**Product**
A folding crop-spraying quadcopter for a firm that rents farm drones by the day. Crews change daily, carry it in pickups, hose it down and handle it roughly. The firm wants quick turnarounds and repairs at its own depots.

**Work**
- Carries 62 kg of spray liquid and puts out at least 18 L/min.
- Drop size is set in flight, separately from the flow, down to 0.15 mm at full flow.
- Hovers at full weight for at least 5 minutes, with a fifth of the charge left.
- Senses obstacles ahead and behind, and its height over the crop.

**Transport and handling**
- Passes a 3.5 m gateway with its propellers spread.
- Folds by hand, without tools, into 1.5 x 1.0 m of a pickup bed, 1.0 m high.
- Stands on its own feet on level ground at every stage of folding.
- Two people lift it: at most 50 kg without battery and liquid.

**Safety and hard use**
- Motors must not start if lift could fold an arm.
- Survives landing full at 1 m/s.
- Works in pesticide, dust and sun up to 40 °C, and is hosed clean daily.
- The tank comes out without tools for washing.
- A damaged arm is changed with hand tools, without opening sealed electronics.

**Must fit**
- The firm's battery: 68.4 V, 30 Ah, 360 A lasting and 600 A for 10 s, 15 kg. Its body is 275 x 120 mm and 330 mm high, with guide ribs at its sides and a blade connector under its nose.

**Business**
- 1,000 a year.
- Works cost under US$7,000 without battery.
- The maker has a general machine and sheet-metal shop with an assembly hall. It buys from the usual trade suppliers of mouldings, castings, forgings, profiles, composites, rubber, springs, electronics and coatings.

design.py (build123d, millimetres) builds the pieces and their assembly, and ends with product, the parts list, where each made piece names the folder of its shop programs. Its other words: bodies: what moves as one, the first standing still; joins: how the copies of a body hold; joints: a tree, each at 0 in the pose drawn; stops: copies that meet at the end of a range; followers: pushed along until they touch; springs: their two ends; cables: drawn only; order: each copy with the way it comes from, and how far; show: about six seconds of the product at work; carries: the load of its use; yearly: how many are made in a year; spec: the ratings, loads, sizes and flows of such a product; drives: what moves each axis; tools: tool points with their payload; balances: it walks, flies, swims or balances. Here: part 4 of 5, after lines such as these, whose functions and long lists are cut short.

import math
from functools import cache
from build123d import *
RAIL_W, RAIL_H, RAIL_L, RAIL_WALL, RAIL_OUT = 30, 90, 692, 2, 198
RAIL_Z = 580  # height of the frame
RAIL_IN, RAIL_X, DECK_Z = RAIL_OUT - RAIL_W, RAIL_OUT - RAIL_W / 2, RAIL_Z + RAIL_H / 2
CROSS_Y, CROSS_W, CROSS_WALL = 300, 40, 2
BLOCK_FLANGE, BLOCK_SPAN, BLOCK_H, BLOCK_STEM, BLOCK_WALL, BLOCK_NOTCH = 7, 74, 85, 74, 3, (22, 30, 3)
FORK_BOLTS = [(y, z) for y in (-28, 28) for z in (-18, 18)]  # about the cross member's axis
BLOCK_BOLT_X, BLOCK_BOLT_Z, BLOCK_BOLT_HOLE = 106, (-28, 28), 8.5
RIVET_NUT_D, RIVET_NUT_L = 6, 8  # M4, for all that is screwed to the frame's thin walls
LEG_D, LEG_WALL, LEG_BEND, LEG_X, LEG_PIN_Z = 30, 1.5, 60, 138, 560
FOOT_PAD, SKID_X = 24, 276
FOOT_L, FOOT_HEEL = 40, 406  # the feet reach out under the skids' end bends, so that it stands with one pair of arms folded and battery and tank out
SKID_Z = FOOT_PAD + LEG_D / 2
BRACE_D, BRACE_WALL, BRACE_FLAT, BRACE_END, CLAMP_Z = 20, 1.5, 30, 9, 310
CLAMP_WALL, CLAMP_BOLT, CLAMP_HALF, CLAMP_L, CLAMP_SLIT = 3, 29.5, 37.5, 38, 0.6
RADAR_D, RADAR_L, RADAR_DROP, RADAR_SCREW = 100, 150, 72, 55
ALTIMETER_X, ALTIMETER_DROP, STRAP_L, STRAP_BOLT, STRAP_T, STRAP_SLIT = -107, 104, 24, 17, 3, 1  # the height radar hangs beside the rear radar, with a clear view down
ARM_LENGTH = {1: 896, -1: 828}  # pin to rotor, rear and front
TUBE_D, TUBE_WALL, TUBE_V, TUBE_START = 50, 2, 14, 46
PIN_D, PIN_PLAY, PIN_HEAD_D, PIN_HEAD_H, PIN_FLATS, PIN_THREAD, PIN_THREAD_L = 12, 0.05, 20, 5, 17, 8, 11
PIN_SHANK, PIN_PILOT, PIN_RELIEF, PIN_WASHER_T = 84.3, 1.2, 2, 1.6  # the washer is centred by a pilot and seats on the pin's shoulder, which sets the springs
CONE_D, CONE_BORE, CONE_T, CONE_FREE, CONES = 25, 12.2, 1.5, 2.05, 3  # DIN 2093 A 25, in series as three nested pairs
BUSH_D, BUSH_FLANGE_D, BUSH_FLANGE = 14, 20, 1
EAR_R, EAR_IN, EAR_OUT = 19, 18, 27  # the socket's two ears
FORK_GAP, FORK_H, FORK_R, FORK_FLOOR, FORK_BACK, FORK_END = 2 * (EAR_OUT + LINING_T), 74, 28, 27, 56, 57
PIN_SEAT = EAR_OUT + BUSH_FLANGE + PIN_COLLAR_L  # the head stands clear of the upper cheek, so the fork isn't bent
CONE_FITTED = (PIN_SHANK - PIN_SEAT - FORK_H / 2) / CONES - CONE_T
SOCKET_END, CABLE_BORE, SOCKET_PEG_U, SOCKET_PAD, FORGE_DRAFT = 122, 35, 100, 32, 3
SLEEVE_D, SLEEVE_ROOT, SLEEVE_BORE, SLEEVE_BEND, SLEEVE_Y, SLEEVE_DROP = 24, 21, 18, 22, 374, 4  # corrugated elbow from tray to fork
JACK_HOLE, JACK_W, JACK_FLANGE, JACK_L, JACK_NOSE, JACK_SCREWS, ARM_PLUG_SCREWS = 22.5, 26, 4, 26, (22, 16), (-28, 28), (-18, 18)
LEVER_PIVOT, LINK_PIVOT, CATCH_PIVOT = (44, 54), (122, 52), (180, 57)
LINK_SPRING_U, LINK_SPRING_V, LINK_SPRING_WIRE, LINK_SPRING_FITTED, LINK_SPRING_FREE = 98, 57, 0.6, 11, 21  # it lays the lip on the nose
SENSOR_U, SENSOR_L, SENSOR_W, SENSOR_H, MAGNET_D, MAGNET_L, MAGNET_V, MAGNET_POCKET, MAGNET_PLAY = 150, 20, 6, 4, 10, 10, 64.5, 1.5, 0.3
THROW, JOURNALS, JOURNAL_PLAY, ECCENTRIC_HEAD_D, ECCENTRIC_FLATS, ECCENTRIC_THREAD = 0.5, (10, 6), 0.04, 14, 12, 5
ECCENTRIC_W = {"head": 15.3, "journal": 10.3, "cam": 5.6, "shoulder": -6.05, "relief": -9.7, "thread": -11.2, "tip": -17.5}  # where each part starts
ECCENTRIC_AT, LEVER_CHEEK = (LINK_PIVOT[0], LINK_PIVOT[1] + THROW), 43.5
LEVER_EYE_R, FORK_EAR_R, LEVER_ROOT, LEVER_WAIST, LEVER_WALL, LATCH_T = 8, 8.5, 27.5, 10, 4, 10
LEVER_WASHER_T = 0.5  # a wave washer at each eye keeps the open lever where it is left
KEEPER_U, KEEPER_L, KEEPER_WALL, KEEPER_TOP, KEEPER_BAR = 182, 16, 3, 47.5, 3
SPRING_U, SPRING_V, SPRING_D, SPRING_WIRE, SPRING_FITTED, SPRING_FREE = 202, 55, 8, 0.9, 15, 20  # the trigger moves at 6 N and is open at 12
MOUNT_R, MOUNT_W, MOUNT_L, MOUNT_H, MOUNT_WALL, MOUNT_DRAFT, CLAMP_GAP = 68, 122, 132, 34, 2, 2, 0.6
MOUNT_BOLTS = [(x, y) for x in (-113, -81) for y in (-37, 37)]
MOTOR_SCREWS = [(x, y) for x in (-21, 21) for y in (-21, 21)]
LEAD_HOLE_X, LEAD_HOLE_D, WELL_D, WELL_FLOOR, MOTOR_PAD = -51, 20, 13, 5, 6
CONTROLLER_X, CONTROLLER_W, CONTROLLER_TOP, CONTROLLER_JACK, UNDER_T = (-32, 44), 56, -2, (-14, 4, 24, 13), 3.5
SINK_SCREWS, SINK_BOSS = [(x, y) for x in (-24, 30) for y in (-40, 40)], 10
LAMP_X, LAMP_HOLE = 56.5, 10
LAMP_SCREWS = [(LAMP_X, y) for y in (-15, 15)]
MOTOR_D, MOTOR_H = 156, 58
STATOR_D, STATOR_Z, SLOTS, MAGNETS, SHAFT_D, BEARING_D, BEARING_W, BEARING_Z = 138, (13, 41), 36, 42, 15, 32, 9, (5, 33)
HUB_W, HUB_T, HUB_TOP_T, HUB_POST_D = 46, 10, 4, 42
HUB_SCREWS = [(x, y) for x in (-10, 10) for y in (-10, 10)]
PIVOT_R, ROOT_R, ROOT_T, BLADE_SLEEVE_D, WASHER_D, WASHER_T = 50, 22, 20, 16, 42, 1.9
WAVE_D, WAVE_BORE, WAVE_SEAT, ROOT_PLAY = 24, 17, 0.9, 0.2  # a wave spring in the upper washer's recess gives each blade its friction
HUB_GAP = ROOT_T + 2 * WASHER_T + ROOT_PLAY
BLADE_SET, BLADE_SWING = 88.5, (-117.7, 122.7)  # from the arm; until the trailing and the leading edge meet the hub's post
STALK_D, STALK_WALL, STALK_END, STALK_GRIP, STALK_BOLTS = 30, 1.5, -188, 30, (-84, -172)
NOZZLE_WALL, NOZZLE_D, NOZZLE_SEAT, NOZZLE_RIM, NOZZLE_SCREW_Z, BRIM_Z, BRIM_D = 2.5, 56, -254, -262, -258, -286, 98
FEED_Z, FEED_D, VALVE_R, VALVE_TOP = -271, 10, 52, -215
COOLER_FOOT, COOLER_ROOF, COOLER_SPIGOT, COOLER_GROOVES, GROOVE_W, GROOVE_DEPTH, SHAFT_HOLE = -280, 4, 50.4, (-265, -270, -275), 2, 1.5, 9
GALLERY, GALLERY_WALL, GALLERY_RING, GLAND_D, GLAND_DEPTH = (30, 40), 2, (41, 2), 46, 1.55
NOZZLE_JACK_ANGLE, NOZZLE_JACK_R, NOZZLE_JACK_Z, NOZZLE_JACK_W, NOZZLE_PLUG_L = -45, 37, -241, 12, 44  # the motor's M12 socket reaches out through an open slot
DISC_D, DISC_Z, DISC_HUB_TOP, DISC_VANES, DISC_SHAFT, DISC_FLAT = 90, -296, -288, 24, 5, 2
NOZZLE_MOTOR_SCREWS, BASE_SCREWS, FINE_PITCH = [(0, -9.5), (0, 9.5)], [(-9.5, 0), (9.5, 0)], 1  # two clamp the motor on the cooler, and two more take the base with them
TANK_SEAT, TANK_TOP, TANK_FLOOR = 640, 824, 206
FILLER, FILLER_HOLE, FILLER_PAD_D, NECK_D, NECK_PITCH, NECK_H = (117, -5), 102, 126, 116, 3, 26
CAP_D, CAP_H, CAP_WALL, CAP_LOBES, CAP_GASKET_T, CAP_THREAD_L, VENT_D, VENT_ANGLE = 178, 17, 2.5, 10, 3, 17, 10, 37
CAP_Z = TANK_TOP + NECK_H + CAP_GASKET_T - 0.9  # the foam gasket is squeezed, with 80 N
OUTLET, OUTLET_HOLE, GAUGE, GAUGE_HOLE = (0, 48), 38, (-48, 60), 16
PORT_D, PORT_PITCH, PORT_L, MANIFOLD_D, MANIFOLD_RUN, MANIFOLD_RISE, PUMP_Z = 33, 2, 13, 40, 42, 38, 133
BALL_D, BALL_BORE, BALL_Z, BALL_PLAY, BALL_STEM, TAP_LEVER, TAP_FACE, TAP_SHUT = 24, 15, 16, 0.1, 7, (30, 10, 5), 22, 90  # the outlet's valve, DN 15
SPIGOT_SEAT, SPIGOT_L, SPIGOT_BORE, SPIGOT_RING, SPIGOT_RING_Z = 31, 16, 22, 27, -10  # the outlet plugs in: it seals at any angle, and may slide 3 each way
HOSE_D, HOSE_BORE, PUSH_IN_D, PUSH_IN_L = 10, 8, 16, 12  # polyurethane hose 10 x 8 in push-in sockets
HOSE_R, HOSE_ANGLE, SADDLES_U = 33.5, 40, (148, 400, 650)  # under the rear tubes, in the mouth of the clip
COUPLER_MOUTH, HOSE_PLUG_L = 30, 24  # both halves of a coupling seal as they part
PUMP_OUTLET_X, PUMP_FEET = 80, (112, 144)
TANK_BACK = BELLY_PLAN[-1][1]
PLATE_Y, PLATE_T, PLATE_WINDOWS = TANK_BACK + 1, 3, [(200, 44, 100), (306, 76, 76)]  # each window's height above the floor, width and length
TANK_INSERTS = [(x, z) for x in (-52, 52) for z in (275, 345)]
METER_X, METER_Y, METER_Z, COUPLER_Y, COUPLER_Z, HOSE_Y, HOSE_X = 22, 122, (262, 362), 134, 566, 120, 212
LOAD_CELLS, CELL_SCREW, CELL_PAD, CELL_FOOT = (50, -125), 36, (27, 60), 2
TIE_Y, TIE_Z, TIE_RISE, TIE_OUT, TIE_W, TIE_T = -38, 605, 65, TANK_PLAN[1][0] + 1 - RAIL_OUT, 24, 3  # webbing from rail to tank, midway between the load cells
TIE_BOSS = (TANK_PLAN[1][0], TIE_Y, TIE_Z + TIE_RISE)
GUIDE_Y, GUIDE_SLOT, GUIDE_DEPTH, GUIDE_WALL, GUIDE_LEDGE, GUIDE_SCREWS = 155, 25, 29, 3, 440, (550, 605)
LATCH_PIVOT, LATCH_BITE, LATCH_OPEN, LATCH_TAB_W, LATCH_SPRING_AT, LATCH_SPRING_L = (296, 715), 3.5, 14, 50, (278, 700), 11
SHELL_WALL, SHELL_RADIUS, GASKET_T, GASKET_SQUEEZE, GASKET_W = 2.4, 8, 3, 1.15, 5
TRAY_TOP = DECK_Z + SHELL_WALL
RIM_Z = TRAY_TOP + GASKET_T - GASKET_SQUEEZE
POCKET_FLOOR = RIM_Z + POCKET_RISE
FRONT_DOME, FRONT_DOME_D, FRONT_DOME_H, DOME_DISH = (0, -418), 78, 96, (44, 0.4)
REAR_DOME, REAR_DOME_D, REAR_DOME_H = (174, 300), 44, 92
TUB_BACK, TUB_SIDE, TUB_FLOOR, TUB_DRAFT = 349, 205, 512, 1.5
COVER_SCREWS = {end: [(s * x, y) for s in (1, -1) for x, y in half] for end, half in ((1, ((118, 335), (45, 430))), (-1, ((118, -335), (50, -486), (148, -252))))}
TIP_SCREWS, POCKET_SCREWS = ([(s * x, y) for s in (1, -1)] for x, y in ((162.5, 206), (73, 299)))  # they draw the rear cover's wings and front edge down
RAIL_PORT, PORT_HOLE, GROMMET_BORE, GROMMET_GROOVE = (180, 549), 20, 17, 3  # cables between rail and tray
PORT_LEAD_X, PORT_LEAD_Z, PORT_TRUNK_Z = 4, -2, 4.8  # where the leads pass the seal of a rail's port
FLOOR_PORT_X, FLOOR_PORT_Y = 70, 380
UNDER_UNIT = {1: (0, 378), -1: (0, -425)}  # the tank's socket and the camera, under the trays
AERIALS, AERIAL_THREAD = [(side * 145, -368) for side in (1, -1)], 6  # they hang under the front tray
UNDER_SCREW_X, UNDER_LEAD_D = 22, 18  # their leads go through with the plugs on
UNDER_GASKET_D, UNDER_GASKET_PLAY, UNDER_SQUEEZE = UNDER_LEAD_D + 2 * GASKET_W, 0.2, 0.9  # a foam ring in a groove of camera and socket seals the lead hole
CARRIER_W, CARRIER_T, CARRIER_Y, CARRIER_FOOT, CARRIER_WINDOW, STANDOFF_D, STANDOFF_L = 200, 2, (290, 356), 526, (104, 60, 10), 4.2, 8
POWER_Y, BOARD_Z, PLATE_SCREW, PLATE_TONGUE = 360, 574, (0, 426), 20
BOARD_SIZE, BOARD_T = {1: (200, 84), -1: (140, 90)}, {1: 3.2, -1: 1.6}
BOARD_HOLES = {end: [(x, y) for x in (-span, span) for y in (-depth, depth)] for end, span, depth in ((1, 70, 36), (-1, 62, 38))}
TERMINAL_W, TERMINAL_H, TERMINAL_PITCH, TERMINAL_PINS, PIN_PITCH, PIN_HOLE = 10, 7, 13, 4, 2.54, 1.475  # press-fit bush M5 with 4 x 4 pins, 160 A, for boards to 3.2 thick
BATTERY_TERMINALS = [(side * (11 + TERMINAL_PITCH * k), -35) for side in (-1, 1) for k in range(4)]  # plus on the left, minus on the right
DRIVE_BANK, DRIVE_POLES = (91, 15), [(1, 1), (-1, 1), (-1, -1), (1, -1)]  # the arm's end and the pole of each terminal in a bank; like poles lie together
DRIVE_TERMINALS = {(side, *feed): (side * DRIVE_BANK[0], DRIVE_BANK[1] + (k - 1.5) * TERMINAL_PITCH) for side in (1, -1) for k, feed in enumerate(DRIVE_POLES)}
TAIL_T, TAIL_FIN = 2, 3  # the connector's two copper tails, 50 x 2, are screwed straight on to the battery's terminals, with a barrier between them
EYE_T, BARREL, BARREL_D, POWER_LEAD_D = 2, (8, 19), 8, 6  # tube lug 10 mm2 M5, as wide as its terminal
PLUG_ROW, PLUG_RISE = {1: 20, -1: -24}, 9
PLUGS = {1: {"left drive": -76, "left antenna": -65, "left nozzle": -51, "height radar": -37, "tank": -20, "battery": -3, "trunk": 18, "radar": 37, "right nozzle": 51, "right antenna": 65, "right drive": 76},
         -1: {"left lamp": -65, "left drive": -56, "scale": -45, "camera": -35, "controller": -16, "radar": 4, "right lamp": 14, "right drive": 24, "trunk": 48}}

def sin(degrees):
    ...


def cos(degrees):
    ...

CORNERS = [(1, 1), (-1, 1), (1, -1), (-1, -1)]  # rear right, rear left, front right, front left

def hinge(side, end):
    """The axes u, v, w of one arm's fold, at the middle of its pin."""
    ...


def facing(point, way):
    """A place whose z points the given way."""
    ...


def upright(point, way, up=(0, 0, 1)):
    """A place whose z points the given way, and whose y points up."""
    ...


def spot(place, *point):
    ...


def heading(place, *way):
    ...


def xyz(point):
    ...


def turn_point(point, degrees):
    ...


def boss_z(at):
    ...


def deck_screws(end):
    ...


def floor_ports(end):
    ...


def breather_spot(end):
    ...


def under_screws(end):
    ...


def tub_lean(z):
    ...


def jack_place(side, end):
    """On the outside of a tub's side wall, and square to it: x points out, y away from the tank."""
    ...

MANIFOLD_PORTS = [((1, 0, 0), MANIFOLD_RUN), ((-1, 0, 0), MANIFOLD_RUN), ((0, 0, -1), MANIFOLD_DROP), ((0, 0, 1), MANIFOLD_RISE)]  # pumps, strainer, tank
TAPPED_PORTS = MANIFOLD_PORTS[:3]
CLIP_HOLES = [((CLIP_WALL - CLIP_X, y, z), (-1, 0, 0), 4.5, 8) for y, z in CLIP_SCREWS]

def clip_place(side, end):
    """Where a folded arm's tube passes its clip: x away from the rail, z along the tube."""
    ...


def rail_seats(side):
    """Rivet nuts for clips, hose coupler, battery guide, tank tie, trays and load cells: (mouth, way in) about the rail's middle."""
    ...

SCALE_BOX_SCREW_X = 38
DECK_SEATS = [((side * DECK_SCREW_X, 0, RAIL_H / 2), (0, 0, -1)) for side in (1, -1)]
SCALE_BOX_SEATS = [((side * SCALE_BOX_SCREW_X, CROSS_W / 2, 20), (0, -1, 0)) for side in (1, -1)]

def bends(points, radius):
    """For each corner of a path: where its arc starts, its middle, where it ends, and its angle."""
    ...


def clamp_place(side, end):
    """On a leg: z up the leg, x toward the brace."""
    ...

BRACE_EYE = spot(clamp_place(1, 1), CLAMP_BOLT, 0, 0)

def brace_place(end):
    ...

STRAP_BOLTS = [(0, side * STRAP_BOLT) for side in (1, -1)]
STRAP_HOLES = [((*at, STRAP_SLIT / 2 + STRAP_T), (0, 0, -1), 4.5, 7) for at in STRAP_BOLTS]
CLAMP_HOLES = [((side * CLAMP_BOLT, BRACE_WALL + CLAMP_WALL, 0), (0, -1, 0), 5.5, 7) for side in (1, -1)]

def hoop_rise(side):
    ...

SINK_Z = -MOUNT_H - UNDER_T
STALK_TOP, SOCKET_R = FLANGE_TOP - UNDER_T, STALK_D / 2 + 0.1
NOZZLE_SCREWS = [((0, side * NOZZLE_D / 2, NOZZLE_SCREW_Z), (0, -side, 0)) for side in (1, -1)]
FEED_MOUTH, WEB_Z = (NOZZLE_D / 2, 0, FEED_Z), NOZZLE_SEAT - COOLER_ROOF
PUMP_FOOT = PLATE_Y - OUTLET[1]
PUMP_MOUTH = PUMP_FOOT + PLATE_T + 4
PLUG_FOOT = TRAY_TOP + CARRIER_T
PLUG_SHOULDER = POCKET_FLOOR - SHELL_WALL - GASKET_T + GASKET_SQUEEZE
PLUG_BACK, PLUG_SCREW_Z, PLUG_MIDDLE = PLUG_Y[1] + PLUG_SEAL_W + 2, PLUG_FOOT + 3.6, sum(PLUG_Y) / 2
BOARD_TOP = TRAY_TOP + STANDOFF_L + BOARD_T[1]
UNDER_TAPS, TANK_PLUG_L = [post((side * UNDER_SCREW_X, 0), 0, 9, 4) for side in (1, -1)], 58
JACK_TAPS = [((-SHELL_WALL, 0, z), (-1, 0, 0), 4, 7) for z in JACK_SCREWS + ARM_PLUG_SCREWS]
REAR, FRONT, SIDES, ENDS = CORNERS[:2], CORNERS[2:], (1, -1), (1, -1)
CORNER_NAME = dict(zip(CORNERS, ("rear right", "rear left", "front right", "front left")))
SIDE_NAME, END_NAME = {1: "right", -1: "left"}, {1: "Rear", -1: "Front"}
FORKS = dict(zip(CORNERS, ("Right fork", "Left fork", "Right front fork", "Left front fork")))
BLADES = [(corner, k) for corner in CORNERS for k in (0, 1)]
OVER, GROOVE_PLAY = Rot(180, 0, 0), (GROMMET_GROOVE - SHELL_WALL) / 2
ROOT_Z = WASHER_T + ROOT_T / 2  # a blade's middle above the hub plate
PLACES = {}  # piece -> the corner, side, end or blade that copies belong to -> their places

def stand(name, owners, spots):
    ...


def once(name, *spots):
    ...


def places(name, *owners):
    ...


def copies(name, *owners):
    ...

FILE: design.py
def copy(name, *owners):
    return copies(name, *owners)[0]


def half_turn(sign):
    return Rot(0, 0, 90 - 90 * sign)


def mount(side, end):
    """On the tube's axis under the rotor: x along the arm, z up."""
    return Plane(spot(hinge(side, end), ARM_LENGTH[end], TUBE_V, 0), x_dir=heading(hinge(side, end), 1, 0, 0), z_dir=(0, 0, 1)).location


def motor(side, end):
    return mount(side, end) * Pos(0, 0, MOUNT_H)


def rotor(side, end):
    """x along the blades."""
    return motor(side, end) * Rot(0, 0, BLADE_SET * side * end)


def blade(corner, k):
    return rotor(*corner) * Rot(0, 0, 180 * k) * Pos(PIVOT_R, 0, MOTOR_H + HUB_T + ROOT_Z)


def head_up(side, end):
    return hinge(side, end) * Rot(90 - 90 * side * end, 0, 0)


def nozzle(side, end):
    """The valve stands under the mount's lead hole."""
    return mount(side, end) * Rot(0, 0, 180)


def board_place(end):
    return Pos(0, POWER_Y, TRAY_TOP + STANDOFF_L) if end > 0 else upright((0, -CARRIER_Y[1] - STANDOFF_L, BOARD_Z), (0, -1, 0))


def sleeve_place(side, end):
    return jack_place(side, end) * Pos(0, -SLEEVE_BEND, 0)


def rail_port(side, end):
    return upright((side * RAIL_PORT[0], end * (TUB_BACK + tub_lean(RAIL_PORT[1]) - GROOVE_PLAY), RAIL_PORT[1]), (0, -end, 0))


MANIFOLD = Pos(*OUTLET, PUMP_Z)
PORTS = [MANIFOLD * facing(Vector(way) * length, way) for way, length in MANIFOLD_PORTS]
SCALE_BOX = upright((0, CROSS_W / 2 - CROSS_Y, RAIL_Z + 20), (0, 1, 0))
CAP = Pos(*FILLER, CAP_Z)
ALTIMETER = Pos(ALTIMETER_X, BRACE_EYE.Y, BRACE_EYE.Z)
AVIONICS_Y, RECEIVER = -326, (70, -335)  # on the front carrier


def pump_place(side):
    return MANIFOLD * upright((side * MANIFOLD_RUN, 0, 0), (side, 0, 0), up=(0, 1, 0))


def guide_place(side):
    return upright((side * RAIL_IN, GUIDE_Y, 0), (-side, 0, 0))


def coupler_place(side):
    return upright((side * RAIL_OUT, COUPLER_Y, COUPLER_Z), (side, 0, 0), up=(0, 1, 0))


def tie_place(side):
    return upright((side * RAIL_OUT, TIE_Y, TIE_Z), (side, 0, 0))


def under_place(end):
    return upright((*UNDER_UNIT[end], TUB_FLOOR), (0, 0, -1), up=(0, -1, 0))


# Frame
once("Right rail", Pos(RAIL_X, 0, RAIL_Z))
once("Left rail", Pos(-RAIL_X, 0, RAIL_Z))
stand("Cross member", ENDS, lambda end: [Pos(0, end * CROSS_Y, RAIL_Z) * half_turn(-end)])
stand("Corner block", CORNERS, lambda side, end: [Pos(side * RAIL_IN, end * CROSS_Y, RAIL_Z) * half_turn(side)])
stand("Crush sleeve", CORNERS, lambda side, end: [facing((side * RAIL_IN, end * CROSS_Y + y, RAIL_Z + z), (side, 0, 0)) for y, z in FORK_BOLTS])
stand("Fork bolt", CORNERS, lambda *corner: [at * OVER * Pos(0, 0, BLOCK_FLANGE) for at in places("Crush sleeve", corner)])
stand("Block bolt", CORNERS, lambda side, end: [facing((side * BLOCK_BOLT_X, end * (CROSS_Y - CROSS_W / 2), RAIL_Z + z), (0, -end, 0)) for z in BLOCK_BOLT_Z])
stand("Block nut", CORNERS, lambda *corner: [at * OVER * Pos(0, 0, CROSS_W) for at in places("Block bolt", corner)])
FRAME_SEATS = {"Right rail-1": (Pos(RAIL_X, 0, RAIL_Z), rail_seats(1)), "Left rail-1": (Pos(-RAIL_X, 0, RAIL_Z), rail_seats(-1)),
               **{copy("Cross member", end): (places("Cross member", end)[0], DECK_SEATS + SCALE_BOX_SEATS * (end < 0)) for end in ENDS}}
PLACES["Rivet nut"] = {member: [at * facing(mouth, -Vector(way)) for mouth, way in seats] for member, (at, seats) in FRAME_SEATS.items()}
for corner, piece in FORKS.items():
    stand(piece, [corner], lambda *corner: [hinge(*corner)])
for piece in ("Arm clip", "Clip pad"):
    stand(piece, CORNERS, lambda *corner: [clip_place(*corner)])
stand("Clip screw", CORNERS, lambda *corner: [clip_place(*corner) * facing(at, (1, 0, 0)) for at, *_ in CLIP_HOLES])
stand("Battery guide", SIDES, lambda side: [guide_place(side)])
stand("Guide screw", SIDES, lambda side: [guide_place(side) * Pos(0, z, GUIDE_WALL) for z in GUIDE_SCREWS])
stand("Load cell", SIDES, lambda side: [Pos(side * RAIL_X, y, DECK_Z) for y in LOAD_CELLS])
once("Cell screw", *(at * Pos(0, way * CELL_SCREW, CELL_FOOT) for at in places("Load cell") for way in (1, -1)))
once("Scale box", SCALE_BOX)
once("Scale box screw", *(SCALE_BOX * Pos(side * SCALE_BOX_SCREW_X, 0, 3) for side in SIDES))
once("Right coupler", coupler_place(1))
once("Left coupler", coupler_place(-1))
stand("Hose plug", SIDES, lambda side: [Pos(side * HOSE_X, HOSE_Y, COUPLER_Z - COUPLER_MOUTH)])
stand("Coupler screw", SIDES, lambda side: [coupler_place(side) * Pos(x, 14, 3) for x in (-18, 18)])

# Landing gear
stand("Landing hoop", SIDES, lambda side: [half_turn(side)])
stand("Leg bolt", CORNERS, lambda side, end: [facing((side * LEG_X, end * (CROSS_Y - CROSS_W / 2), LEG_PIN_Z), (0, -end, 0))])
stand("Thumb nut", CORNERS, lambda *corner: [at * OVER * Pos(0, 0, CROSS_W) for at in places("Leg bolt", corner)])
stand("Foot", SIDES, lambda side: [upright((side * SKID_X, end * FOOT_HEEL, SKID_Z), (0, -end, 0), hoop_rise(side)) for end in ENDS])
stand("Leg clamp", CORNERS, lambda *corner: [clamp_place(*corner), clamp_place(*corner) * OVER])
stand("Clamp bolt", CORNERS, lambda *corner: [clamp_place(*corner) * facing(at, (0, 1, 0)) for at, *_ in CLAMP_HOLES])
stand("Clamp nut", CORNERS, lambda *corner: [at * OVER * Pos(0, 0, 2 * (BRACE_WALL + CLAMP_WALL)) for at in places("Clamp bolt", corner)])
for piece in ("Brace", "Radar"):
    stand(piece, ENDS, lambda end: [brace_place(end)])
for piece in ("Radar sleeve", "Radar screw"):
    stand(piece, ENDS, lambda end: [brace_place(end) * Pos(side * RADAR_SCREW, 0, BRACE_D / 2) for side in SIDES])

# Housings and electronics
for piece in ("Front tray", "Rear tray", "Front cover", "Rear cover", "Battery plug", "Battery", "Battery handle", "Battery latch", "Tank", "Flow meter"):
    once(piece)
for piece in ("Front gasket", "Rear gasket"):
    once(piece, Pos(0, 0, TRAY_TOP))
once("Plug gasket", Pos(0, 0, PLUG_SHOULDER))
once("Latch spring", facing((0, *LATCH_SPRING_AT), (0, 1, 0)))
once("Pocket screw", *(Pos(*at, POCKET_FLOOR) for at in POCKET_SCREWS))
stand("Cover screw", ENDS, lambda end: [*(Pos(*at, boss_z(at) - SHELL_WALL) * OVER for at in COVER_SCREWS[end]), *(Pos(*at, DECK_Z) * OVER for at in TIP_SCREWS * (end > 0))])
stand("Wing screw", ENDS, lambda end: [Pos(*at, TRAY_TOP) for at in deck_screws(end)[2:]])
once("Deck screw", *(Pos(*at, PLUG_FOOT) for at in deck_screws(-1)[:2]))
once("Plug screw", *(Pos(*at, PLUG_SCREW_Z) for at in deck_screws(1)[:2]))
once("Carrier", half_turn(-1))
once("Power plate", Pos(0, 0, TRAY_TOP))
once("Plate screw", Pos(*PLATE_SCREW, PLUG_FOOT))
once("Plate nut", Pos(*PLATE_SCREW, DECK_Z) * OVER)
stand("Standoff", ENDS, lambda end: [board_place(end) * Pos(*at, -STANDOFF_L) for at in BOARD_HOLES[end]])
stand("Board screw", ENDS, lambda end: [board_place(end) * Pos(*at, BOARD_T[end]) for at in BOARD_HOLES[end]])
once("Power board", board_place(1))
once("Terminal", *(board_place(1) * Pos(*at, BOARD_T[1]) for at in (*BATTERY_TERMINALS, *DRIVE_TERMINALS.values())))
stand("Terminal guard", SIDES, lambda side: [Pos(side * DRIVE_BANK[0], POWER_Y + DRIVE_BANK[1], BOARD_TOP) * half_turn(side)])
once("Plug tail", *(at * Pos(side * 1.5 * TERMINAL_PITCH, 0, TERMINAL_H) for side, at in zip((-1, 1), places("Terminal")[0:8:4])))
PLACES["Lug"] = {feed: [Pos(x, POWER_Y + y, BOARD_TOP + TERMINAL_H) * half_turn(feed[0])] for feed, (x, y) in DRIVE_TERMINALS.items()}
once("Terminal screw", *(at * Pos(0, 0, TERMINAL_H + TAIL_T) for at in places("Terminal")[:len(BATTERY_TERMINALS)]), *(at * Pos(0, 0, EYE_T) for at in places("Lug")))
once("Adapter board", board_place(-1))
once("Damping pad", Pos(0, AVIONICS_Y, PLUG_FOOT))
once("Flight controller", Pos(0, AVIONICS_Y, PLUG_FOOT + 3))
once("Receiver", Pos(*RECEIVER, PLUG_FOOT))
once("Satellite antenna", Pos(*FRONT_DOME, RIM_Z + FRONT_DOME_H - SHELL_WALL))
stand("Positioning antenna", SIDES, lambda side: [Pos(side * REAR_DOME[0], REAR_DOME[1], RIM_Z + REAR_DOME_H - SHELL_WALL)])
for piece in ("Height radar", "Radar strap"):
    once(piece, ALTIMETER)
once("Strap screw", *(ALTIMETER * Pos(*at) for at, *_ in STRAP_HOLES))
for piece in ("Tank socket", "Tank plug"):
    once(piece, under_place(1))
once("Aerial", *(Pos(*at, TUB_FLOOR) for at in AERIALS))
once("Aerial nut", *(Pos(*at, TUB_FLOOR + SHELL_WALL) for at in AERIALS))
once("Camera", under_place(-1))
stand("Floor gasket", ENDS, lambda end: [under_place(end) * Pos(0, 0, -UNDER_SQUEEZE)])
stand("Breather", ENDS, lambda end: [Pos(*breather_spot(end), TUB_FLOOR)])
stand("Floor screw", ENDS, lambda end: [Pos(*at, TUB_FLOOR + SHELL_WALL) for at in under_screws(end)])
stand("Floor seal", ENDS, lambda end: [Pos(*at, TUB_FLOOR + SHELL_WALL) for at in floor_ports(end)])
stand("Rail seal", ENDS, lambda end: [rail_port(-1, end)])
stand("Trunk seal", ENDS, lambda end: [rail_port(1, end)])
stand("Grommet", REAR, lambda *corner: [mount(*corner) * OVER * Pos(LEAD_HOLE_X, 0, MOUNT_H)])
stand("Cable sleeve", CORNERS, lambda *corner: [sleeve_place(*corner)])
for piece in ("Arm receptacle", "Arm plug"):
    stand(piece, CORNERS, lambda *corner: [jack_place(*corner)])
stand("Receptacle screw", CORNERS, lambda *corner: [jack_place(*corner) * facing((0, 0, z), (1, 0, 0)) for z in JACK_SCREWS])
stand("Arm plug screw", CORNERS, lambda *corner: [jack_place(*corner) * facing((JACK_FLANGE, 0, z), (1, 0, 0)) for z in ARM_PLUG_SCREWS])

# Tank and pumps
for piece in ("Filler neck", "Filler strainer"):
    once(piece, Pos(*FILLER, TANK_TOP))
once("Cap", CAP)
once("Cap gasket", CAP * Pos(0, 0, -CAP_GASKET_T))
once("Vent", CAP * Rot(0, 0, VENT_ANGLE))
once("Level gauge", Pos(*GAUGE, TANK_FLOOR))
once("Tank insert", *(facing((x, TANK_BACK, z), (0, 1, 0)) for x, z in TANK_INSERTS), *(facing((side * TIE_BOSS[0], *TIE_BOSS[1:]), (side, 0, 0)) for side in SIDES))
stand("Tank tie", SIDES, lambda side: [tie_place(side)])
stand("Tie screw", SIDES, lambda side: [tie_place(side) * Pos(0, 0, TIE_T)])
stand("Tie bolt", SIDES, lambda side: [tie_place(side) * Pos(0, TIE_RISE, TIE_OUT + TIE_T)])
once("Tank outlet", PORTS[3])
once("Outlet ball", PORTS[3] * Pos(0, 0, BALL_Z))
once("Outlet ring", PORTS[3] * Pos(0, 0, SPIGOT_RING_Z))
once("Manifold", MANIFOLD)
once("Strainer plug", PORTS[2])
once("Port ring", *(port * Pos(0, 0, 1) for port in PORTS[:3]))
for piece in ("Pump", "Impeller"):
    stand(piece, SIDES, lambda side: [pump_place(side)])
once("Pump plate", upright((0, PLATE_Y + PLATE_T, 0), (0, -1, 0)))
once("Pump screw", *(facing((side * x, PLATE_Y + PLATE_T, PUMP_Z), (0, 1, 0)) for side in SIDES for x in PUMP_FEET))
once("Meter screw", *(facing((x, PLATE_Y + PLATE_T + 3, z), (0, 1, 0)) for x, z in TANK_INSERTS))

# Arms and latches
for piece in ("Socket", "Lever", "Link", "Catch"):
    stand(piece, CORNERS, lambda *corner: [hinge(*corner)])
stand("Rear tube", REAR, lambda *corner: [hinge(*corner) * Pos(0, TUBE_V, 0)])
stand("Front tube", FRONT, lambda *corner: [hinge(*corner) * Pos(0, TUBE_V, 0)])
stand("Hinge bush", CORNERS, lambda *corner: [head_up(*corner) * Pos(0, 0, w) for w in (-EAR_IN, EAR_OUT)])
stand("Ear spacer", CORNERS, lambda *corner: [head_up(*corner) * Pos(0, 0, BUSH_FLANGE - EAR_IN)])
stand("Hinge lining", CORNERS, lambda *corner: [head_up(*corner) * OVER * Pos(0, 0, EAR_OUT)])
stand("Disc spring", CORNERS, lambda *corner: [head_up(*corner) * OVER * Pos(0, 0, FORK_H / 2 + (k + k % 2) * (CONE_FITTED + CONE_T)) * Rot(180 * (k % 2), 0, 0) * Pos(0, 0, (k + n) % 2 * CONE_T)
                                               for k in range(CONES) for n in (0, 1)])
stand("Socket screw", CORNERS, lambda *corner: [hinge(*corner) * Pos(SOCKET_PEG_U, TUBE_V, 0) * turn * Pos(0, 0, SOCKET_PAD) for turn in (Location(), OVER)])
stand("Hinge pin", CORNERS, lambda *corner: [head_up(*corner) * Pos(0, 0, PIN_SEAT)])
stand("Hinge washer", CORNERS, lambda *corner: [at * OVER * Pos(0, 0, PIN_SHANK) for at in places("Hinge pin", corner)])
stand("Hinge nut", CORNERS, lambda *corner: [at * Pos(0, 0, PIN_WASHER_T) for at in places("Hinge washer", corner)])
stand("Cable bush", CORNERS, lambda *corner: [hinge(*corner) * facing((TUBE_START, TUBE_V, 0), (1, 0, 0))])
stand("Keeper", CORNERS, lambda *corner: [hinge(*corner) * upright((KEEPER_U, TUBE_V, 0), (-1, 0, 0), up=(0, 1, 0))])
stand("Hose saddle", REAR, lambda side, end: [hinge(side, end) * Plane((u, TUBE_V, 0), x_dir=(0, cos(HOSE_ANGLE), -side * sin(HOSE_ANGLE)), z_dir=(1, 0, 0)).location for u in SADDLES_U])
stand("Lever pin", CORNERS, lambda *corner: [hinge(*corner) * Pos(*LEVER_PIVOT, 2 - FORK_H / 2)])
stand("Lever washer", CORNERS, lambda *corner: [hinge(*corner) * Pos(*LEVER_PIVOT) * turn * Pos(0, 0, (LEVER_ROOT + FORK_GAP / 2 - LEVER_WASHER_T) / 2) for turn in (Location(), OVER)])
stand("Eccentric", CORNERS, lambda *corner: [hinge(*corner) * Pos(*ECCENTRIC_AT)])
stand("Eccentric nut", CORNERS, lambda *corner: [hinge(*corner) * Pos(*ECCENTRIC_AT, -LEVER_WAIST) * OVER])
stand("Catch pin", CORNERS, lambda *corner: [hinge(*corner) * Pos(*CATCH_PIVOT, -LEVER_WAIST)])
stand("Catch spring", CORNERS, lambda *corner: [hinge(*corner) * facing((SPRING_U, SPRING_V, 0), (0, 1, 0))])
stand("Link spring", CORNERS, lambda *corner: [hinge(*corner) * facing((LINK_SPRING_U, LINK_SPRING_V, 0), (0, 1, 0))])

SENSOR_V = TUBE_V + math.sqrt((TUBE_D / 2 - TUBE_WALL) ** 2 - (SENSOR_W / 2) ** 2)
stand("Latch sensor", CORNERS, lambda *corner: [hinge(*corner) * upright((SENSOR_U, SENSOR_V, 0), (0, -1, 0))])
stand("Latch magnet", CORNERS, lambda *corner: [hinge(*corner) * facing((SENSOR_U, MAGNET_V, 0), (0, -1, 0))])

# Motor mounts and rotors
stand("Mount shell", CORNERS, lambda *corner: [mount(*corner)])
stand("Controller shell", CORNERS, lambda *corner: [mount(*corner) * OVER])
stand("Mount bolt", CORNERS, lambda *corner: [mount(*corner) * Pos(*at, WELL_FLOOR) for at in MOUNT_BOLTS])
stand("Mount nut", CORNERS, lambda *corner: [mount(*corner) * Pos(*at, -WELL_FLOOR) * OVER for at in MOUNT_BOLTS])
stand("Controller", CORNERS, lambda *corner: [mount(*corner)])
stand("Controller screw", CORNERS, lambda *corner: [mount(*corner) * Pos(*at, SINK_Z) * OVER for at in SINK_SCREWS])
stand("Arm lamp", FRONT, lambda *corner: [mount(*corner)])
stand("Lamp screw", FRONT, lambda *corner: [mount(*corner) * Pos(*at, SINK_Z) * OVER for at in LAMP_SCREWS])
for piece in ("Motor stator", "Motor winding"):
    stand(piece, CORNERS, lambda *corner: [motor(*corner)])
for piece in ("Bearing outer ring", "Bearing inner ring"):
    stand(piece, CORNERS, lambda *corner: [motor(*corner) * Pos(0, 0, z) for z in BEARING_Z])
stand("Motor screw", CORNERS, lambda *corner: [motor(*corner) * Pos(*at, -MOTOR_PAD) * OVER for at in MOTOR_SCREWS])
stand("Motor rotor", CORNERS, lambda *corner: [rotor(*corner)])
for piece, rise in (("Hub plate", 0), ("Hub post", HUB_T), ("Top plate", HUB_T + HUB_GAP)):
    stand(piece, CORNERS, lambda *corner: [rotor(*corner) * Pos(0, 0, MOTOR_H + rise)])
stand("Hub screw", CORNERS, lambda *corner: [places("Top plate", corner)[0] * Pos(*at, HUB_TOP_T) for at in HUB_SCREWS])
stand("Blade bolt", CORNERS, lambda *corner: [blade(corner, k) * Pos(0, 0, HUB_GAP + HUB_TOP_T - ROOT_Z) for k in (0, 1)])
stand("Blade sleeve", CORNERS, lambda *corner: [blade(corner, k) * Pos(0, 0, -ROOT_Z) for k in (0, 1)])
stand("Blade washer", BLADES, lambda *owner: [blade(*owner) * turn * Pos(0, 0, ROOT_T / 2) for turn in (OVER, Location())])
stand("Wave spring", CORNERS, lambda *corner: [blade(corner, k) * Pos(0, 0, ROOT_Z - WAVE_SEAT) for k in (0, 1)])
stand("Blade CCW", [owner for owner in BLADES if owner[0][0] == owner[0][1]], lambda *owner: [blade(*owner)])
stand("Blade CW", [owner for owner in BLADES if owner[0][0] != owner[0][1]], lambda *owner: [blade(*owner)])

# Nozzles
for piece in ("Stalk flange", "Stalk", "Nozzle housing", "Nozzle cooler", "Nozzle base", "Nozzle motor", "Nozzle rotor", "Spray disc", "Drip valve"):
    stand(piece, REAR, lambda *corner: [nozzle(*corner)])
stand("Stalk bolt", REAR, lambda *corner: [nozzle(*corner) * facing((0, SOCKET_R + 3.2, z), (0, 1, 0)) for z in STALK_BOLTS])
stand("Stalk nut", REAR, lambda *corner: [nozzle(*corner) * facing((0, -SOCKET_R - 3.2, z), (0, -1, 0)) for z in STALK_BOLTS])
stand("Nozzle screw", REAR, lambda *corner: [nozzle(*corner) * facing(at, -Vector(way)) for at, way in NOZZLE_SCREWS])
stand("Flange screw", REAR, lambda *corner: [nozzle(*corner) * Pos(*at, STALK_TOP) * OVER for at in MOTOR_SCREWS])
stand("Nozzle motor screw", REAR, lambda *corner: [nozzle(*corner) * Pos(*at, WEB_Z) * OVER for at in NOZZLE_MOTOR_SCREWS])
stand("Base screw", REAR, lambda *corner: [nozzle(*corner) * Pos(*at, WEB_Z - NOZZLE_WALL) * OVER for at in BASE_SCREWS])
stand("Nozzle ring", REAR, lambda *corner: [nozzle(*corner) * Pos(0, 0, COOLER_FOOT + GLAND_DEPTH / 2)])
stand("Nozzle plug", REAR, lambda *corner: [nozzle(*corner) * Rot(0, 0, NOZZLE_JACK_ANGLE) * Pos(NOZZLE_JACK_R, 0, NOZZLE_JACK_Z + 2)])
stand("Disc nut", REAR, lambda *corner: [nozzle(*corner) * Pos(0, 0, DISC_Z) * OVER])


# ---------------------------------------------------------------- cables and hoses
RED_LEAD, BLACK_LEAD, HOSE = "#b3261c rubber", "black rubber", "white rubber"
POLE_COLOUR = {1: RED_LEAD, -1: BLACK_LEAD}
CABLES = []


def lead(d, finish, *corners):
    """A cable along corners, (body, point) or (body, point, radius); each is rounded at a little over three diameters."""
    points = [Vector(corner[1]) for corner in corners]
    ways = [(b - a).normalized() for a, b in zip(points, points[1:])]
    through = [(corners[0][0], points[0], ways[0])]
    for k, (body, _, *radius) in enumerate(corners[1:-1], 1):
        start, middle, end, angle = bends(points[k - 1:k + 2], *(radius or [3.2 * d]))[0]
        through += [(body, start, ways[k - 1]), *[(body, middle, (ways[k - 1] + ways[k]).normalized())] * (angle > 60), (body, end, ways[k])]
    through.append((corners[-1][0], points[-1], ways[-1]))
    CABLES.append({"d": d, "finish": finish, "through": [[body, xyz(point), xyz(way)] for body, point, way in through]})


def on(body, place, *points):
    return [(body, spot(place, *point[:3]), *point[3:]) for point in points]


def framed(*points, side=1, end=1):
    return [("frame", (side * x, end * y, z), *radius) for x, y, z, *radius in points]


def from_board(end, x, y, out):
    """A lead's end on a board, and its first corner."""
    return on("frame", board_place(end), (x, y, BOARD_T[end]), (x, y, BOARD_T[end] + out))


def from_plug(end, name, out):
    return from_board(end, PLUGS[end][name], PLUG_ROW[end], out)


def into_tub(name, d, z):
    """From a plug of the power board, over its rear edge and down."""
    x, radius = PLUGS[1][name], 3 * d
    start, top = from_plug(1, name, radius + PLUG_RISE)
    y = start[1].Y + max(2 * radius + 0.5, 25)
    return [start, (*top, radius), *framed((x, y, top[1].Z, radius), (x, y, z))]


def into_jack(corner, out, up, run):
    """The last straight to the back of an arm's receptacle. out and up place the lead in the bundle."""
    return on("frame", jack_place(*corner), *((x, out, up * corner[0] * corner[1]) for x in (-JACK_L - run, -JACK_L)))


def into_arm(corner, out, up):
    """From the plug through its sleeve, half round behind the hinge pin, which gives the slack, and into the tube."""
    side, end = corner
    bend, loop, w = SLEEVE_BEND + out, 17.5 - out, 2 + up * side * end
    turns = [(*turn_point((loop / cos(43), 0), angle), w, loop - 0.6) for angle in (186, 272)]
    sleeve = on("frame", sleeve_place(*corner), (0, bend, up * side * end), (bend, bend, up * side * end, bend - 0.1), (bend, -8, up * side * end))
    return [*sleeve, *on("frame", hinge(*corner), turns[0]), *on(f"{CORNER_NAME[corner]} arm", hinge(*corner), turns[1], (38 - out, TUBE_V + out, w), (150, TUBE_V + out, w))]


def in_mount(corner, *points):
    return on(f"{CORNER_NAME[corner]} arm", mount(*corner), *points)


def along_rail(side, x, z, lying):
    """In at the rail's rear end, along its floor under the screws' tips, and out at its front end."""
    low = RAIL_Z - RAIL_H / 2 + RAIL_WALL + 3.3
    return framed((x, 342, z), (lying, 290, low), (lying, -290, low), (x, -342, z), side=side)


def to_floor(end, side, dx, dy, z):
    """Down through a grommet in a tray's floor."""
    return framed((FLOOR_PORT_X + dx, FLOOR_PORT_Y + dy, TUB_FLOOR + 20), (FLOOR_PORT_X + dx, FLOOR_PORT_Y + dy, z), side=side, end=end)


def under_arm(corner):
    """The hose hangs in a free loop under the hinge, as long folded as open, and runs on in the saddles."""
    side, v, w = corner[0], TUBE_V + HOSE_R * cos(HOSE_ANGLE), HOSE_R * sin(HOSE_ANGLE)
    loop = framed((HOSE_X, COUPLER_Y + 30 - PUSH_IN_L, COUPLER_Z), (HOSE_X, 177, COUPLER_Z), (HOSE_X + 8, 215, 470), side=side)
    return [*loop, *on(f"{CORNER_NAME[corner]} arm", hinge(*corner), (27, 32, -side * 48), (131, v, -side * w), (ARM_LENGTH[1] - 200, v, -side * w))]


def from_tank_plug(side, dy, z):
    x, y = UNDER_UNIT[1]
    return framed((x + 3, y + dy, TUB_FLOOR - TANK_PLUG_L), (x + 3, y + dy, z), side=side)


OVER_BOARD, LUG_Z = 21, BOARD_TOP + TERMINAL_H + BARREL_D / 2  # the heights at which leads cross the board, and leave their lugs
JACK_X, JACK_Z = CONTROLLER_JACK[0], CONTROLLER_TOP + CONTROLLER_JACK[3] / 2
for corner in CORNERS:
    side, end = corner
    for pole in (1, -1):
        y, x, low, bundle = POWER_Y + DRIVE_TERMINALS[side, end, pole][1], RAIL_PORT[0] - PORT_LEAD_X * pole, RAIL_PORT[1] + PORT_LEAD_Z, (-2.2, 3.4 * pole)
        feed = framed((DRIVE_BANK[0] + BARREL[0] + 2, y, LUG_Z), (142 if end > 0 else 131, y, LUG_Z), side=side)
        if end < 0:
            drop = 382 - 5 * pole
            feed += [*framed((131, drop, low), (x, drop, low), side=side), *along_rail(side, x, low, RAIL_X - 3.5 - 3.5 * pole),
                     *framed((x, -392 + 3.5 * pole, low), (118 + 4 * pole, -400 + 3.5 * pole, low - 2), side=side)]
        lead(POWER_LEAD_D, POLE_COLOUR[pole], *feed, *into_jack(corner, *bundle, 28 - 4 * pole if end > 0 else 60 - 4 * pole))
        lead(POWER_LEAD_D, BLACK_LEAD, *into_arm(corner, *bundle), *in_mount(corner, (-130, 9 * pole, -6), (-60, 12 * pole, JACK_Z), (JACK_X, 12 * pole, JACK_Z)))
    name = f"{SIDE_NAME[side]} drive"
    lead(4, BLACK_LEAD, *(into_tub(name, 4, 566) if end > 0 else from_plug(end, name, 36)), *framed((140, 402, 564), side=side, end=end), *into_jack(corner, 4, -2.4, 14))
    lead(4, BLACK_LEAD, *into_arm(corner, 4, -2.4), *in_mount(corner, (-130, -12 * side, 2), (-72, -15 * side, -5), (-40, -20 * side, JACK_Z), (JACK_X, -20 * side, JACK_Z)))
    for y in (-5.3, 0, 5.3):
        lead(5, BLACK_LEAD, *in_mount(corner, (-25, y, CONTROLLER_TOP), (-25, y, 7), (LEAD_HOLE_X, y, 24), (LEAD_HOLE_X, y, MOUNT_H + 8)))
    tail_u, tail_v = SENSOR_U - SENSOR_L / 2, SENSOR_V - SENSOR_H / 2
    lead(2, BLACK_LEAD, *into_arm(corner, 1.5, 7.2)[:-1],
         *on(f"{CORNER_NAME[corner]} arm", hinge(*corner), (70, TUBE_V + 1.5, 2 + 7.2 * side * end), (tail_u - 20, tail_v, 0), (tail_u, tail_v, 0)))
    if end < 0:
        lead(4, BLACK_LEAD, *from_plug(end, f"{SIDE_NAME[side]} lamp", 42), *framed((140, 404, 574), side=side, end=end), *into_jack(corner, 4, 2.4, 14))
        lead(4, BLACK_LEAD, *into_arm(corner, 4, 2.4), *in_mount(corner, (-120, 0, 9), (-70, 11 * side, 15), (20, 11 * side, 15), (LAMP_X, 0, 15), (LAMP_X, 0, SINK_BOSS - MOUNT_H)))
        continue
    lead(4, BLACK_LEAD, *into_tub(f"{SIDE_NAME[side]} nozzle", 4, 574), *framed((140, 403, 574), side=side), *into_jack(corner, 4, 2.4, 14))
    lead(4, BLACK_LEAD, *into_arm(corner, 4, 2.4), *in_mount(corner, (-120, 0, 9), (-50, 0, 7.6), (-50, 0, -100)),
         *on(f"{CORNER_NAME[corner]} arm", places("Nozzle plug", corner)[0], (0, 0, NOZZLE_PLUG_L + 40), (0, 0, NOZZLE_PLUG_L)))
    lead(4, BLACK_LEAD, *from_tank_plug(side, 3, 365), *framed((110, 150, 350), (150, 125, 200), (150, OUTLET[1], 200), (150, OUTLET[1], PUMP_Z + 28), side=side))
    lead(HOSE_D, HOSE, *framed((PUMP_OUTLET_X, OUTLET[1] + PUMP_MOUTH - PUSH_IN_L, PUMP_Z), (PUMP_OUTLET_X, 150, PUMP_Z), (METER_X, METER_Y, 225), (METER_X, METER_Y, METER_Z[0] + PUSH_IN_L), side=side))
    lead(HOSE_D, HOSE, *framed((METER_X, METER_Y, METER_Z[1] - PUSH_IN_L), (METER_X, METER_Y, 420), (HOSE_X, HOSE_Y, 470), (HOSE_X, HOSE_Y, COUPLER_Z - COUPLER_MOUTH - HOSE_PLUG_L + PUSH_IN_L), side=side))
    lead(HOSE_D, HOSE, *under_arm(corner), *in_mount(corner, (-VALVE_R, 0, -160), (-VALVE_R, 0, VALVE_TOP - PUSH_IN_L)))
    lead(3, BLACK_LEAD, *from_plug(1, f"{SIDE_NAME[side]} antenna", OVER_BOARD),
         *framed((100, 320, BOARD_TOP + OVER_BOARD), (145, 305, 640), (*REAR_DOME, 640), (*REAR_DOME, RIM_Z + REAR_DOME_H - SHELL_WALL - 52), side=side))
    for y, z in zip(LOAD_CELLS, (-14, 14)):
        past = [(172, y - 45, 626.6), (171, -80, 626.6), (170.5, -100, 629), (170.5, -150, 629)] if y > 0 else []
        lead(2.5, BLACK_LEAD, *framed((174.5, y - 14, 629.6), (174.5, y - 30, 629.6), *past, (168.5 + z / 8, -178 - z / 5, 629), (141, -213 - z / 5, 614 + z / 3), (80, -271, RAIL_Z + 20 + z),
                                      (42, -271, RAIL_Z + 20 + z), side=side))
TRUNK_Z = RAIL_PORT[1] + PORT_TRUNK_Z
lead(5, BLACK_LEAD, *into_tub("trunk", 5, 590), *framed((140, 408, 590), (RAIL_PORT[0], 394, TRUNK_Z)), *along_rail(1, RAIL_PORT[0], TRUNK_Z, RAIL_X + 7),
     *framed((RAIL_PORT[0], -384, TRUNK_Z)), *from_plug(-1, "trunk", 19)[::-1])
for end in ENDS:
    lead(3, BLACK_LEAD, *(into_tub("radar", 3, 560) if end > 0 else from_plug(end, "radar", 24)), *to_floor(end, 1, 0, 0, 420),
         *on("frame", brace_place(end), (115, -end * 30, 0), (115, 0, -RADAR_DROP), (RADAR_L / 2 + 12, 0, -RADAR_DROP)))
lead(3, BLACK_LEAD, *into_tub("height radar", 3, 560), *to_floor(1, -1, 0, 0, 420), *on("frame", ALTIMETER, (0, 60, 20), (0, 60, 9 - ALTIMETER_DROP), (0, 38, 9 - ALTIMETER_DROP)))
lead(5, BLACK_LEAD, *into_tub("tank", 5, 590), *framed((*UNDER_UNIT[1], 545), (*UNDER_UNIT[1], TUB_FLOOR)))
lead(3, BLACK_LEAD, *from_tank_plug(1, -3, 375), *framed((METER_X, 200, sum(METER_Z) / 2), (METER_X, PLATE_Y + PLATE_T + 32, sum(METER_Z) / 2)))
lead(3, BLACK_LEAD, *from_tank_plug(-1, -3, 375), *framed((-54, 170, 330), (-54, 135, TANK_FLOOR - 7), (GAUGE[0] - 4, GAUGE[1] + 10, TANK_FLOOR - 7)))
lead(3, BLACK_LEAD, *from_plug(1, "battery", OVER_BOARD), *framed((PLUGS[1]["battery"], PLUG_BACK, BOARD_TOP + OVER_BOARD)))
CAMERA_Y, RECEIVER_Y, RECEIVER_Z, CONTROLLER_Y = UNDER_UNIT[-1][1], RECEIVER[1] - 15, PLUG_FOOT + 7, AVIONICS_Y - 23
lead(3, BLACK_LEAD, *from_plug(-1, "camera", 30), *framed((-2.2, CAMERA_Y, 546), (-2.2, CAMERA_Y, TUB_FLOOR)))
lead(4, BLACK_LEAD, *framed((2, CAMERA_Y, TUB_FLOOR), (2, CAMERA_Y, 590), (RECEIVER[0] - 3, -400, RECEIVER_Z), (RECEIVER[0] - 3, RECEIVER_Y, RECEIVER_Z)))
lead(3, BLACK_LEAD, *from_plug(-1, "scale", 18), *to_floor(-1, -1, 0, 0, 490), *framed((-20, -272, 490), (-20, -272, RAIL_Z - 3)))
lead(5, BLACK_LEAD, *from_plug(-1, "controller", 26), *framed((0, -391, 642), (0, CONTROLLER_Y, 642)))
lead(3, BLACK_LEAD, *framed((RECEIVER[0] - 14, RECEIVER_Y, RECEIVER_Z), (RECEIVER[0] - 14, -366, RECEIVER_Z), (24, -366, 642), (24, CONTROLLER_Y, 642)))
for (x, y), port, over in zip(AERIALS, (RECEIVER[0] + 14, RECEIVER[0] + 6), (0, 16)):
    lead(2, BLACK_LEAD, *framed((x, y, TUB_FLOOR + 12), (x, y, RECEIVER_Z + over), (port, y - over, RECEIVER_Z + over), (port, RECEIVER_Y, RECEIVER_Z)))
lead(3, BLACK_LEAD, *framed((*FRONT_DOME, RIM_Z + FRONT_DOME_H - SHELL_WALL - 16), (*FRONT_DOME, 646), (-15, -375, 646), (-15, CONTROLLER_Y, 646)))


# ---------------------------------------------------------------- what the pieces are
ALUMINIUM, SHEET, CASTING, NYLON, RUBBER = "aluminium 6061-T6", "aluminium 5052-H32", "aluminium A380", "PA6-GF30", "rubber EPDM"
ANODISED, BLACK, WHITE, BLUE_GREY = "black anodised", "#1e1e1e plastic", "#f4f3f7 plastic", "#858ca2 plastic"
MOTOR = "brushless outer-rotor motor 138 x 28, 55 rpm/V, 68 V, IPX6"
PUMP = "brushless pump motor with driver, impeller, volute and swivel union M33x2, 10 L/min, 18S 100 W"
BATTERY = "smart lithium battery 18S 68.4 V 30 Ah, 12C lasting and 20C for 10 s, with protection board, thermistor, fuse, switch and latch"
NOZZLE_MOTOR = "sealed brushless nozzle motor with driver and M12 socket, cooled through its face, 18S 260 W, 0.3 N m"
TANK_CONNECTOR = "bayonet connector, 8 poles, 250 V 10 A, IP67"
BATTERY_CONNECTOR = "12-blade battery connector with pilot and two busbar tails, 350 A lasting, 600 A for 10 s"
ARM_CONNECTOR = "keyed hybrid connector, 2 poles 250 V 80 A (150 A for 10 s) and 8 poles 5 A, flanges with gaskets, corrugated elbow, IP67"
TANK_VALVE = "spin-weld tank outlet with manual ball valve DN 15, PTFE seats, and 31 mm spigot"
COUPLING = "quick coupling for 10 mm hose, both halves self-sealing, FKM, elbow with foot"


def made(folder, material, finish, threads=None):
    return {"folder": folder, "material": material, "finish": finish, **({"threads": threads} if threads else {})}


def unit(name, material, finish, grams, threads=None):
    return {"bought": name, "material": material, "finish": finish, "grams": grams, **({"threads": threads} if threads else {})}


def thread(male, d, pitch, start, end):
    return {"male": male, "d": d, "pitch": pitch, "from": xyz(start), "to": xyz(end)}


def tapped(d, pitch, spots, z0, z1, male=False):
    return [thread(male, d, pitch, (*at, z0), (*at, z1)) for at in spots]


def neck_thread(male, z0, z1):
    return tapped(NECK_D, NECK_PITCH, [(0, 0)], z0, z1, male)


def wetted(name):
    return {"bought": name, "material": "stainless steel 316", "finish": "stainless steel"}


def blackened(name):
    return {**wetted(name), "finish": "blackened steel"}


UNDER_THREADS = tapped(4, 0.7, [(side * UNDER_SCREW_X, 0) for side in SIDES], 0, 9)
PORT_THREAD = tapped(PORT_D, PORT_PITCH, [(0, 0)], 0, -PORT_L, male=True)
PUMP_THREADS = [thread(False, 5, 0.8, (0, PUMP_FOOT, x - MANIFOLD_RUN), (0, PUMP_FOOT - 10, x - MANIFOLD_RUN)) for x in PUMP_FEET]
MANIFOLD_THREADS = [thread(False, PORT_D, PORT_PITCH, Vector(way) * length, Vector(way) * (length - PORT_L - 3)) for way, length in TAPPED_PORTS]
FEED_THREAD = (FEED_D, FINE_PITCH, FEED_MOUTH, (GALLERY[1] / 2, 0, FEED_Z))
VENT_THREAD = (VENT_D, FINE_PITCH, (0, 0, CAP_WALL + 3), (0, 0, 0))
NOZZLE_JACK_THREAD = tapped(NOZZLE_JACK_W, FINE_PITCH, [turn_point((NOZZLE_JACK_R, 0), NOZZLE_JACK_ANGLE)], NOZZLE_JACK_Z + 10, NOZZLE_JACK_Z, male=True)
PIN_THREADS = tapped(PIN_THREAD, 1.25, [(0, 0)], -PIN_SHANK - PIN_PILOT - PIN_RELIEF, -PIN_SHANK - PIN_PILOT - PIN_RELIEF - PIN_THREAD_L, male=True)
ECCENTRIC_THREADS = tapped(ECCENTRIC_THREAD, 0.8, [(0, 0)], ECCENTRIC_W["thread"], ECCENTRIC_W["tip"], male=True)
PIECES = {
    "Right rail": made("right_rail", ALUMINIUM, ANODISED),
    "Left rail": made("left_rail", ALUMINIUM, ANODISED),
    "Cross member": made("cross_member", ALUMINIUM, ANODISED),
    "Corner block": made("corner_block", ALUMINIUM, ANODISED),
    "Crush sleeve": made("crush_sleeve", ALUMINIUM, "aluminium"),
    "Fork bolt": blackened("ISO4762 M8x50"),
    "Block bolt": blackened("ISO4762 M8x50"),
    "Block nut": wetted("ISO7040 M8"),
    "Rivet nut": unit("knurled flush blind rivet nut M4", "stainless steel 304", "stainless steel", 1, tapped(4, 0.7, [(0, 0)], -2.5, -RIVET_NUT_L)),
    "Right fork": made("right_fork", ALUMINIUM, ANODISED),
    "Left fork": made("left_fork", ALUMINIUM, ANODISED),
    "Right front fork": made("right_front_fork", ALUMINIUM, ANODISED),
    "Left front fork": made("left_front_fork", ALUMINIUM, ANODISED),
    "Arm clip": made("arm_clip", NYLON, BLACK),
    "Clip pad": made("clip_pad", RUBBER, "dark grey rubber"),
    "Clip screw": blackened("ISO7380 M4x12"),
    "Battery guide": made("battery_guide", NYLON, BLACK),
    "Guide screw": blackened("ISO7380 M4x12"),
    "Load cell": unit("button load cell with load pad, 100 kg", "aluminium", "aluminium", 50),
    "Cell screw": blackened("ISO7380 M4x12"),
    "Scale box": unit("load cell junction box with CAN amplifier, 5 V", "ABS", BLACK, 60),
    "Scale box screw": blackened("ISO7380 M4x12"),
    "Right coupler": unit(COUPLING, "PP", BLACK, 28),
    "Left coupler": unit(COUPLING, "PP", BLACK, 28),
    "Hose plug": unit(COUPLING, "PP", BLACK, 7),
    "Coupler screw": blackened("ISO7380 M4x12"),
    "Landing hoop": made("landing_hoop", ALUMINIUM, ANODISED),
    "Leg bolt": blackened("ISO4762 M6x55"),
    "Thumb nut": unit("self-locking knurled nut M6 with nylon insert", "aluminium", ANODISED, 9, tapped(6, 1, [(0, 0)], 0, 13.8)),
    "Foot": made("foot", RUBBER, "black rubber"),
    "Leg clamp": made("leg_clamp", ALUMINIUM, ANODISED),
    "Clamp bolt": blackened("ISO4762 M5x16"),
    "Clamp nut": wetted("ISO7040 M5"),
    "Brace": made("brace", ALUMINIUM, ANODISED),
    "Radar sleeve": made("radar_sleeve", ALUMINIUM, "aluminium"),
    "Radar": unit("obstacle radar with rotating antenna in a radome, 24 GHz, 12 V 6 W, IP67", "ABS", "light grey plastic", 380, tapped(5, 0.8, [(side * RADAR_SCREW, 0) for side in SIDES], -BRACE_D / 2, -24)),
    "Radar screw": blackened("ISO4762 M5x30"),
    "Front tray": made("front_tray", "ASA", "dark grey plastic"),
    "Rear tray": made("rear_tray", "ASA", "dark grey plastic"),
    "Front gasket": made("front_gasket", "foam", "black rubber"),
    "Rear gasket": made("rear_gasket", "foam", "black rubber"),
    "Plug gasket": made("plug_gasket", "foam", "black rubber"),
    "Front cover": made("front_cover", "ASA", BLUE_GREY),
    "Rear cover": made("rear_cover", "ASA", BLUE_GREY),
    "Cover screw": wetted("TAPPING 3.5x13"),
    "Wing screw": blackened("ISO7380 M4x12"),
    "Deck screw": blackened("ISO7380 M4x12"),
    "Plug screw": blackened("ISO7380 M4x16"),
    "Carrier": made("carrier", SHEET, "aluminium"),
    "Power plate": made("power_plate", SHEET, "aluminium"),
    "Plate screw": wetted("ISO7380 M4x12"),
    "Plate nut": wetted("ISO10511 M4"),
    "Pocket screw": blackened("ISO7380 M4x12"),
    "Standoff": {"bought": "STANDOFF M3x8"},
    "Board screw": {"bought": "ISO4762 M3x8", "finish": "blackened steel"},
    "Power board": made("power_board", "FR4", "green"),
    "Terminal": unit("press-fit terminal M5, 16 pins, 160 A", "brass", "zinc steel", 5, tapped(5, 0.8, [(0, 0)], TERMINAL_H, 0.4)),
    "Terminal guard": made("terminal_guard", f"{NYLON} V0", BLACK),
    "Lug": unit("tinned tube lug 10 mm2 M5, crimped", "copper", "zinc steel", 3.5),
    "Terminal screw": wetted("ISO7380 M5x8"),
    "Adapter board": made("adapter_board", "FR4", "green"),
    "Damping pad": unit("self-adhesive damping pad 70 x 40 x 3", "foam", "black rubber", 3),
    "Flight controller": unit("agricultural flight controller with triple IMU, four PWM outputs, two isolated CAN ports, four arm-lock inputs and two supply inputs, 5 V 3 W", "aluminium", "dark grey paint", 110),
    "Receiver": unit("control receiver and video link 2.4 GHz, with serial and Ethernet ports, 5 V 2 W", "ABS", BLACK, 35),
    "Satellite antenna": unit("satellite antenna with compass, CAN, 5 V", "ABS", BLACK, 45),
    "Positioning antenna": unit("RTK helix antenna with receiver, CAN, 12 V", "ABS", BLACK, 35),
    "Height radar": unit("height radar 77 GHz on a stalk for 20 mm tube, 12 V 3 W, IP67", "ABS", BLACK, 105, tapped(4, 0.7, STRAP_BOLTS, -STRAP_SLIT / 2, -14)),
    "Radar strap": made("radar_strap", ALUMINIUM, ANODISED),
    "Strap screw": blackened("ISO4762 M4x16"),
    "Tank socket": unit(TANK_CONNECTOR, "PA6-GF30", BLACK, 25, UNDER_THREADS),
    "Tank plug": unit(TANK_CONNECTOR, "PA6-GF30", BLACK, 30),
    "Aerial": unit("dipole antenna 2.4 GHz with bulkhead stud M6, IP67", "ABS", BLACK, 15, tapped(AERIAL_THREAD, 1, [(0, 0)], 12, 0, male=True)),
    "Aerial nut": wetted("ISO7040 M6"),
    "Camera": unit("HD pilot camera with two lamps, Ethernet, 12 V 8 W, IP67", "ABS", BLACK, 190, UNDER_THREADS),
    "Floor gasket": made("floor_gasket", "foam", "black rubber"),
    "Breather": unit("snap-in membrane vent with O-ring for an 8 mm hole, 0.4 L/min at 7 kPa, IP67", "PA6", BLACK, 1),
    "Floor screw": blackened("ISO4762 M4x10"),
    "Grommet": unit("snap-in cable grommet 20 x 17", "rubber", "black rubber", 1),
    "Floor seal": unit("split sealing grommet 20 mm for one 3 mm lead, IP66", RUBBER, "black rubber", 2),
    "Rail seal": unit("split sealing grommet 20 mm for two 6 mm leads, IP66", RUBBER, "black rubber", 2),
    "Trunk seal": unit("split sealing grommet 20 mm for two 6 mm leads and one of 5, IP66", RUBBER, "black rubber", 2),
    "Cable sleeve": unit(ARM_CONNECTOR, "rubber", "grey rubber", 7),
    "Arm plug": unit(ARM_CONNECTOR, "PA6-GF30", BLACK, 25),
    "Arm receptacle": unit(ARM_CONNECTOR, "PA6-GF30", BLACK, 30, [thread(False, d, 0.7, at, Vector(at) + Vector(way) * depth) for at, way, d, depth in JACK_TAPS]),
    "Receptacle screw": blackened("ISO7380 M4x8"),
    "Arm plug screw": blackened("ISO7380 M4x12"),
    "Battery plug": unit(BATTERY_CONNECTOR, "PA6-GF30", BLACK, 330, tapped(4, 0.7, POCKET_SCREWS, POCKET_FLOOR - SHELL_WALL, POCKET_FLOOR - SHELL_WALL - 12)),
    "Plug tail": unit(BATTERY_CONNECTOR, "copper", "copper", 16),
    "Battery": unit(BATTERY, "PC", "#c5c8cf plastic", 14860),
    "Battery handle": unit(BATTERY, "PA6-GF30", "#454e4c plastic", 130),
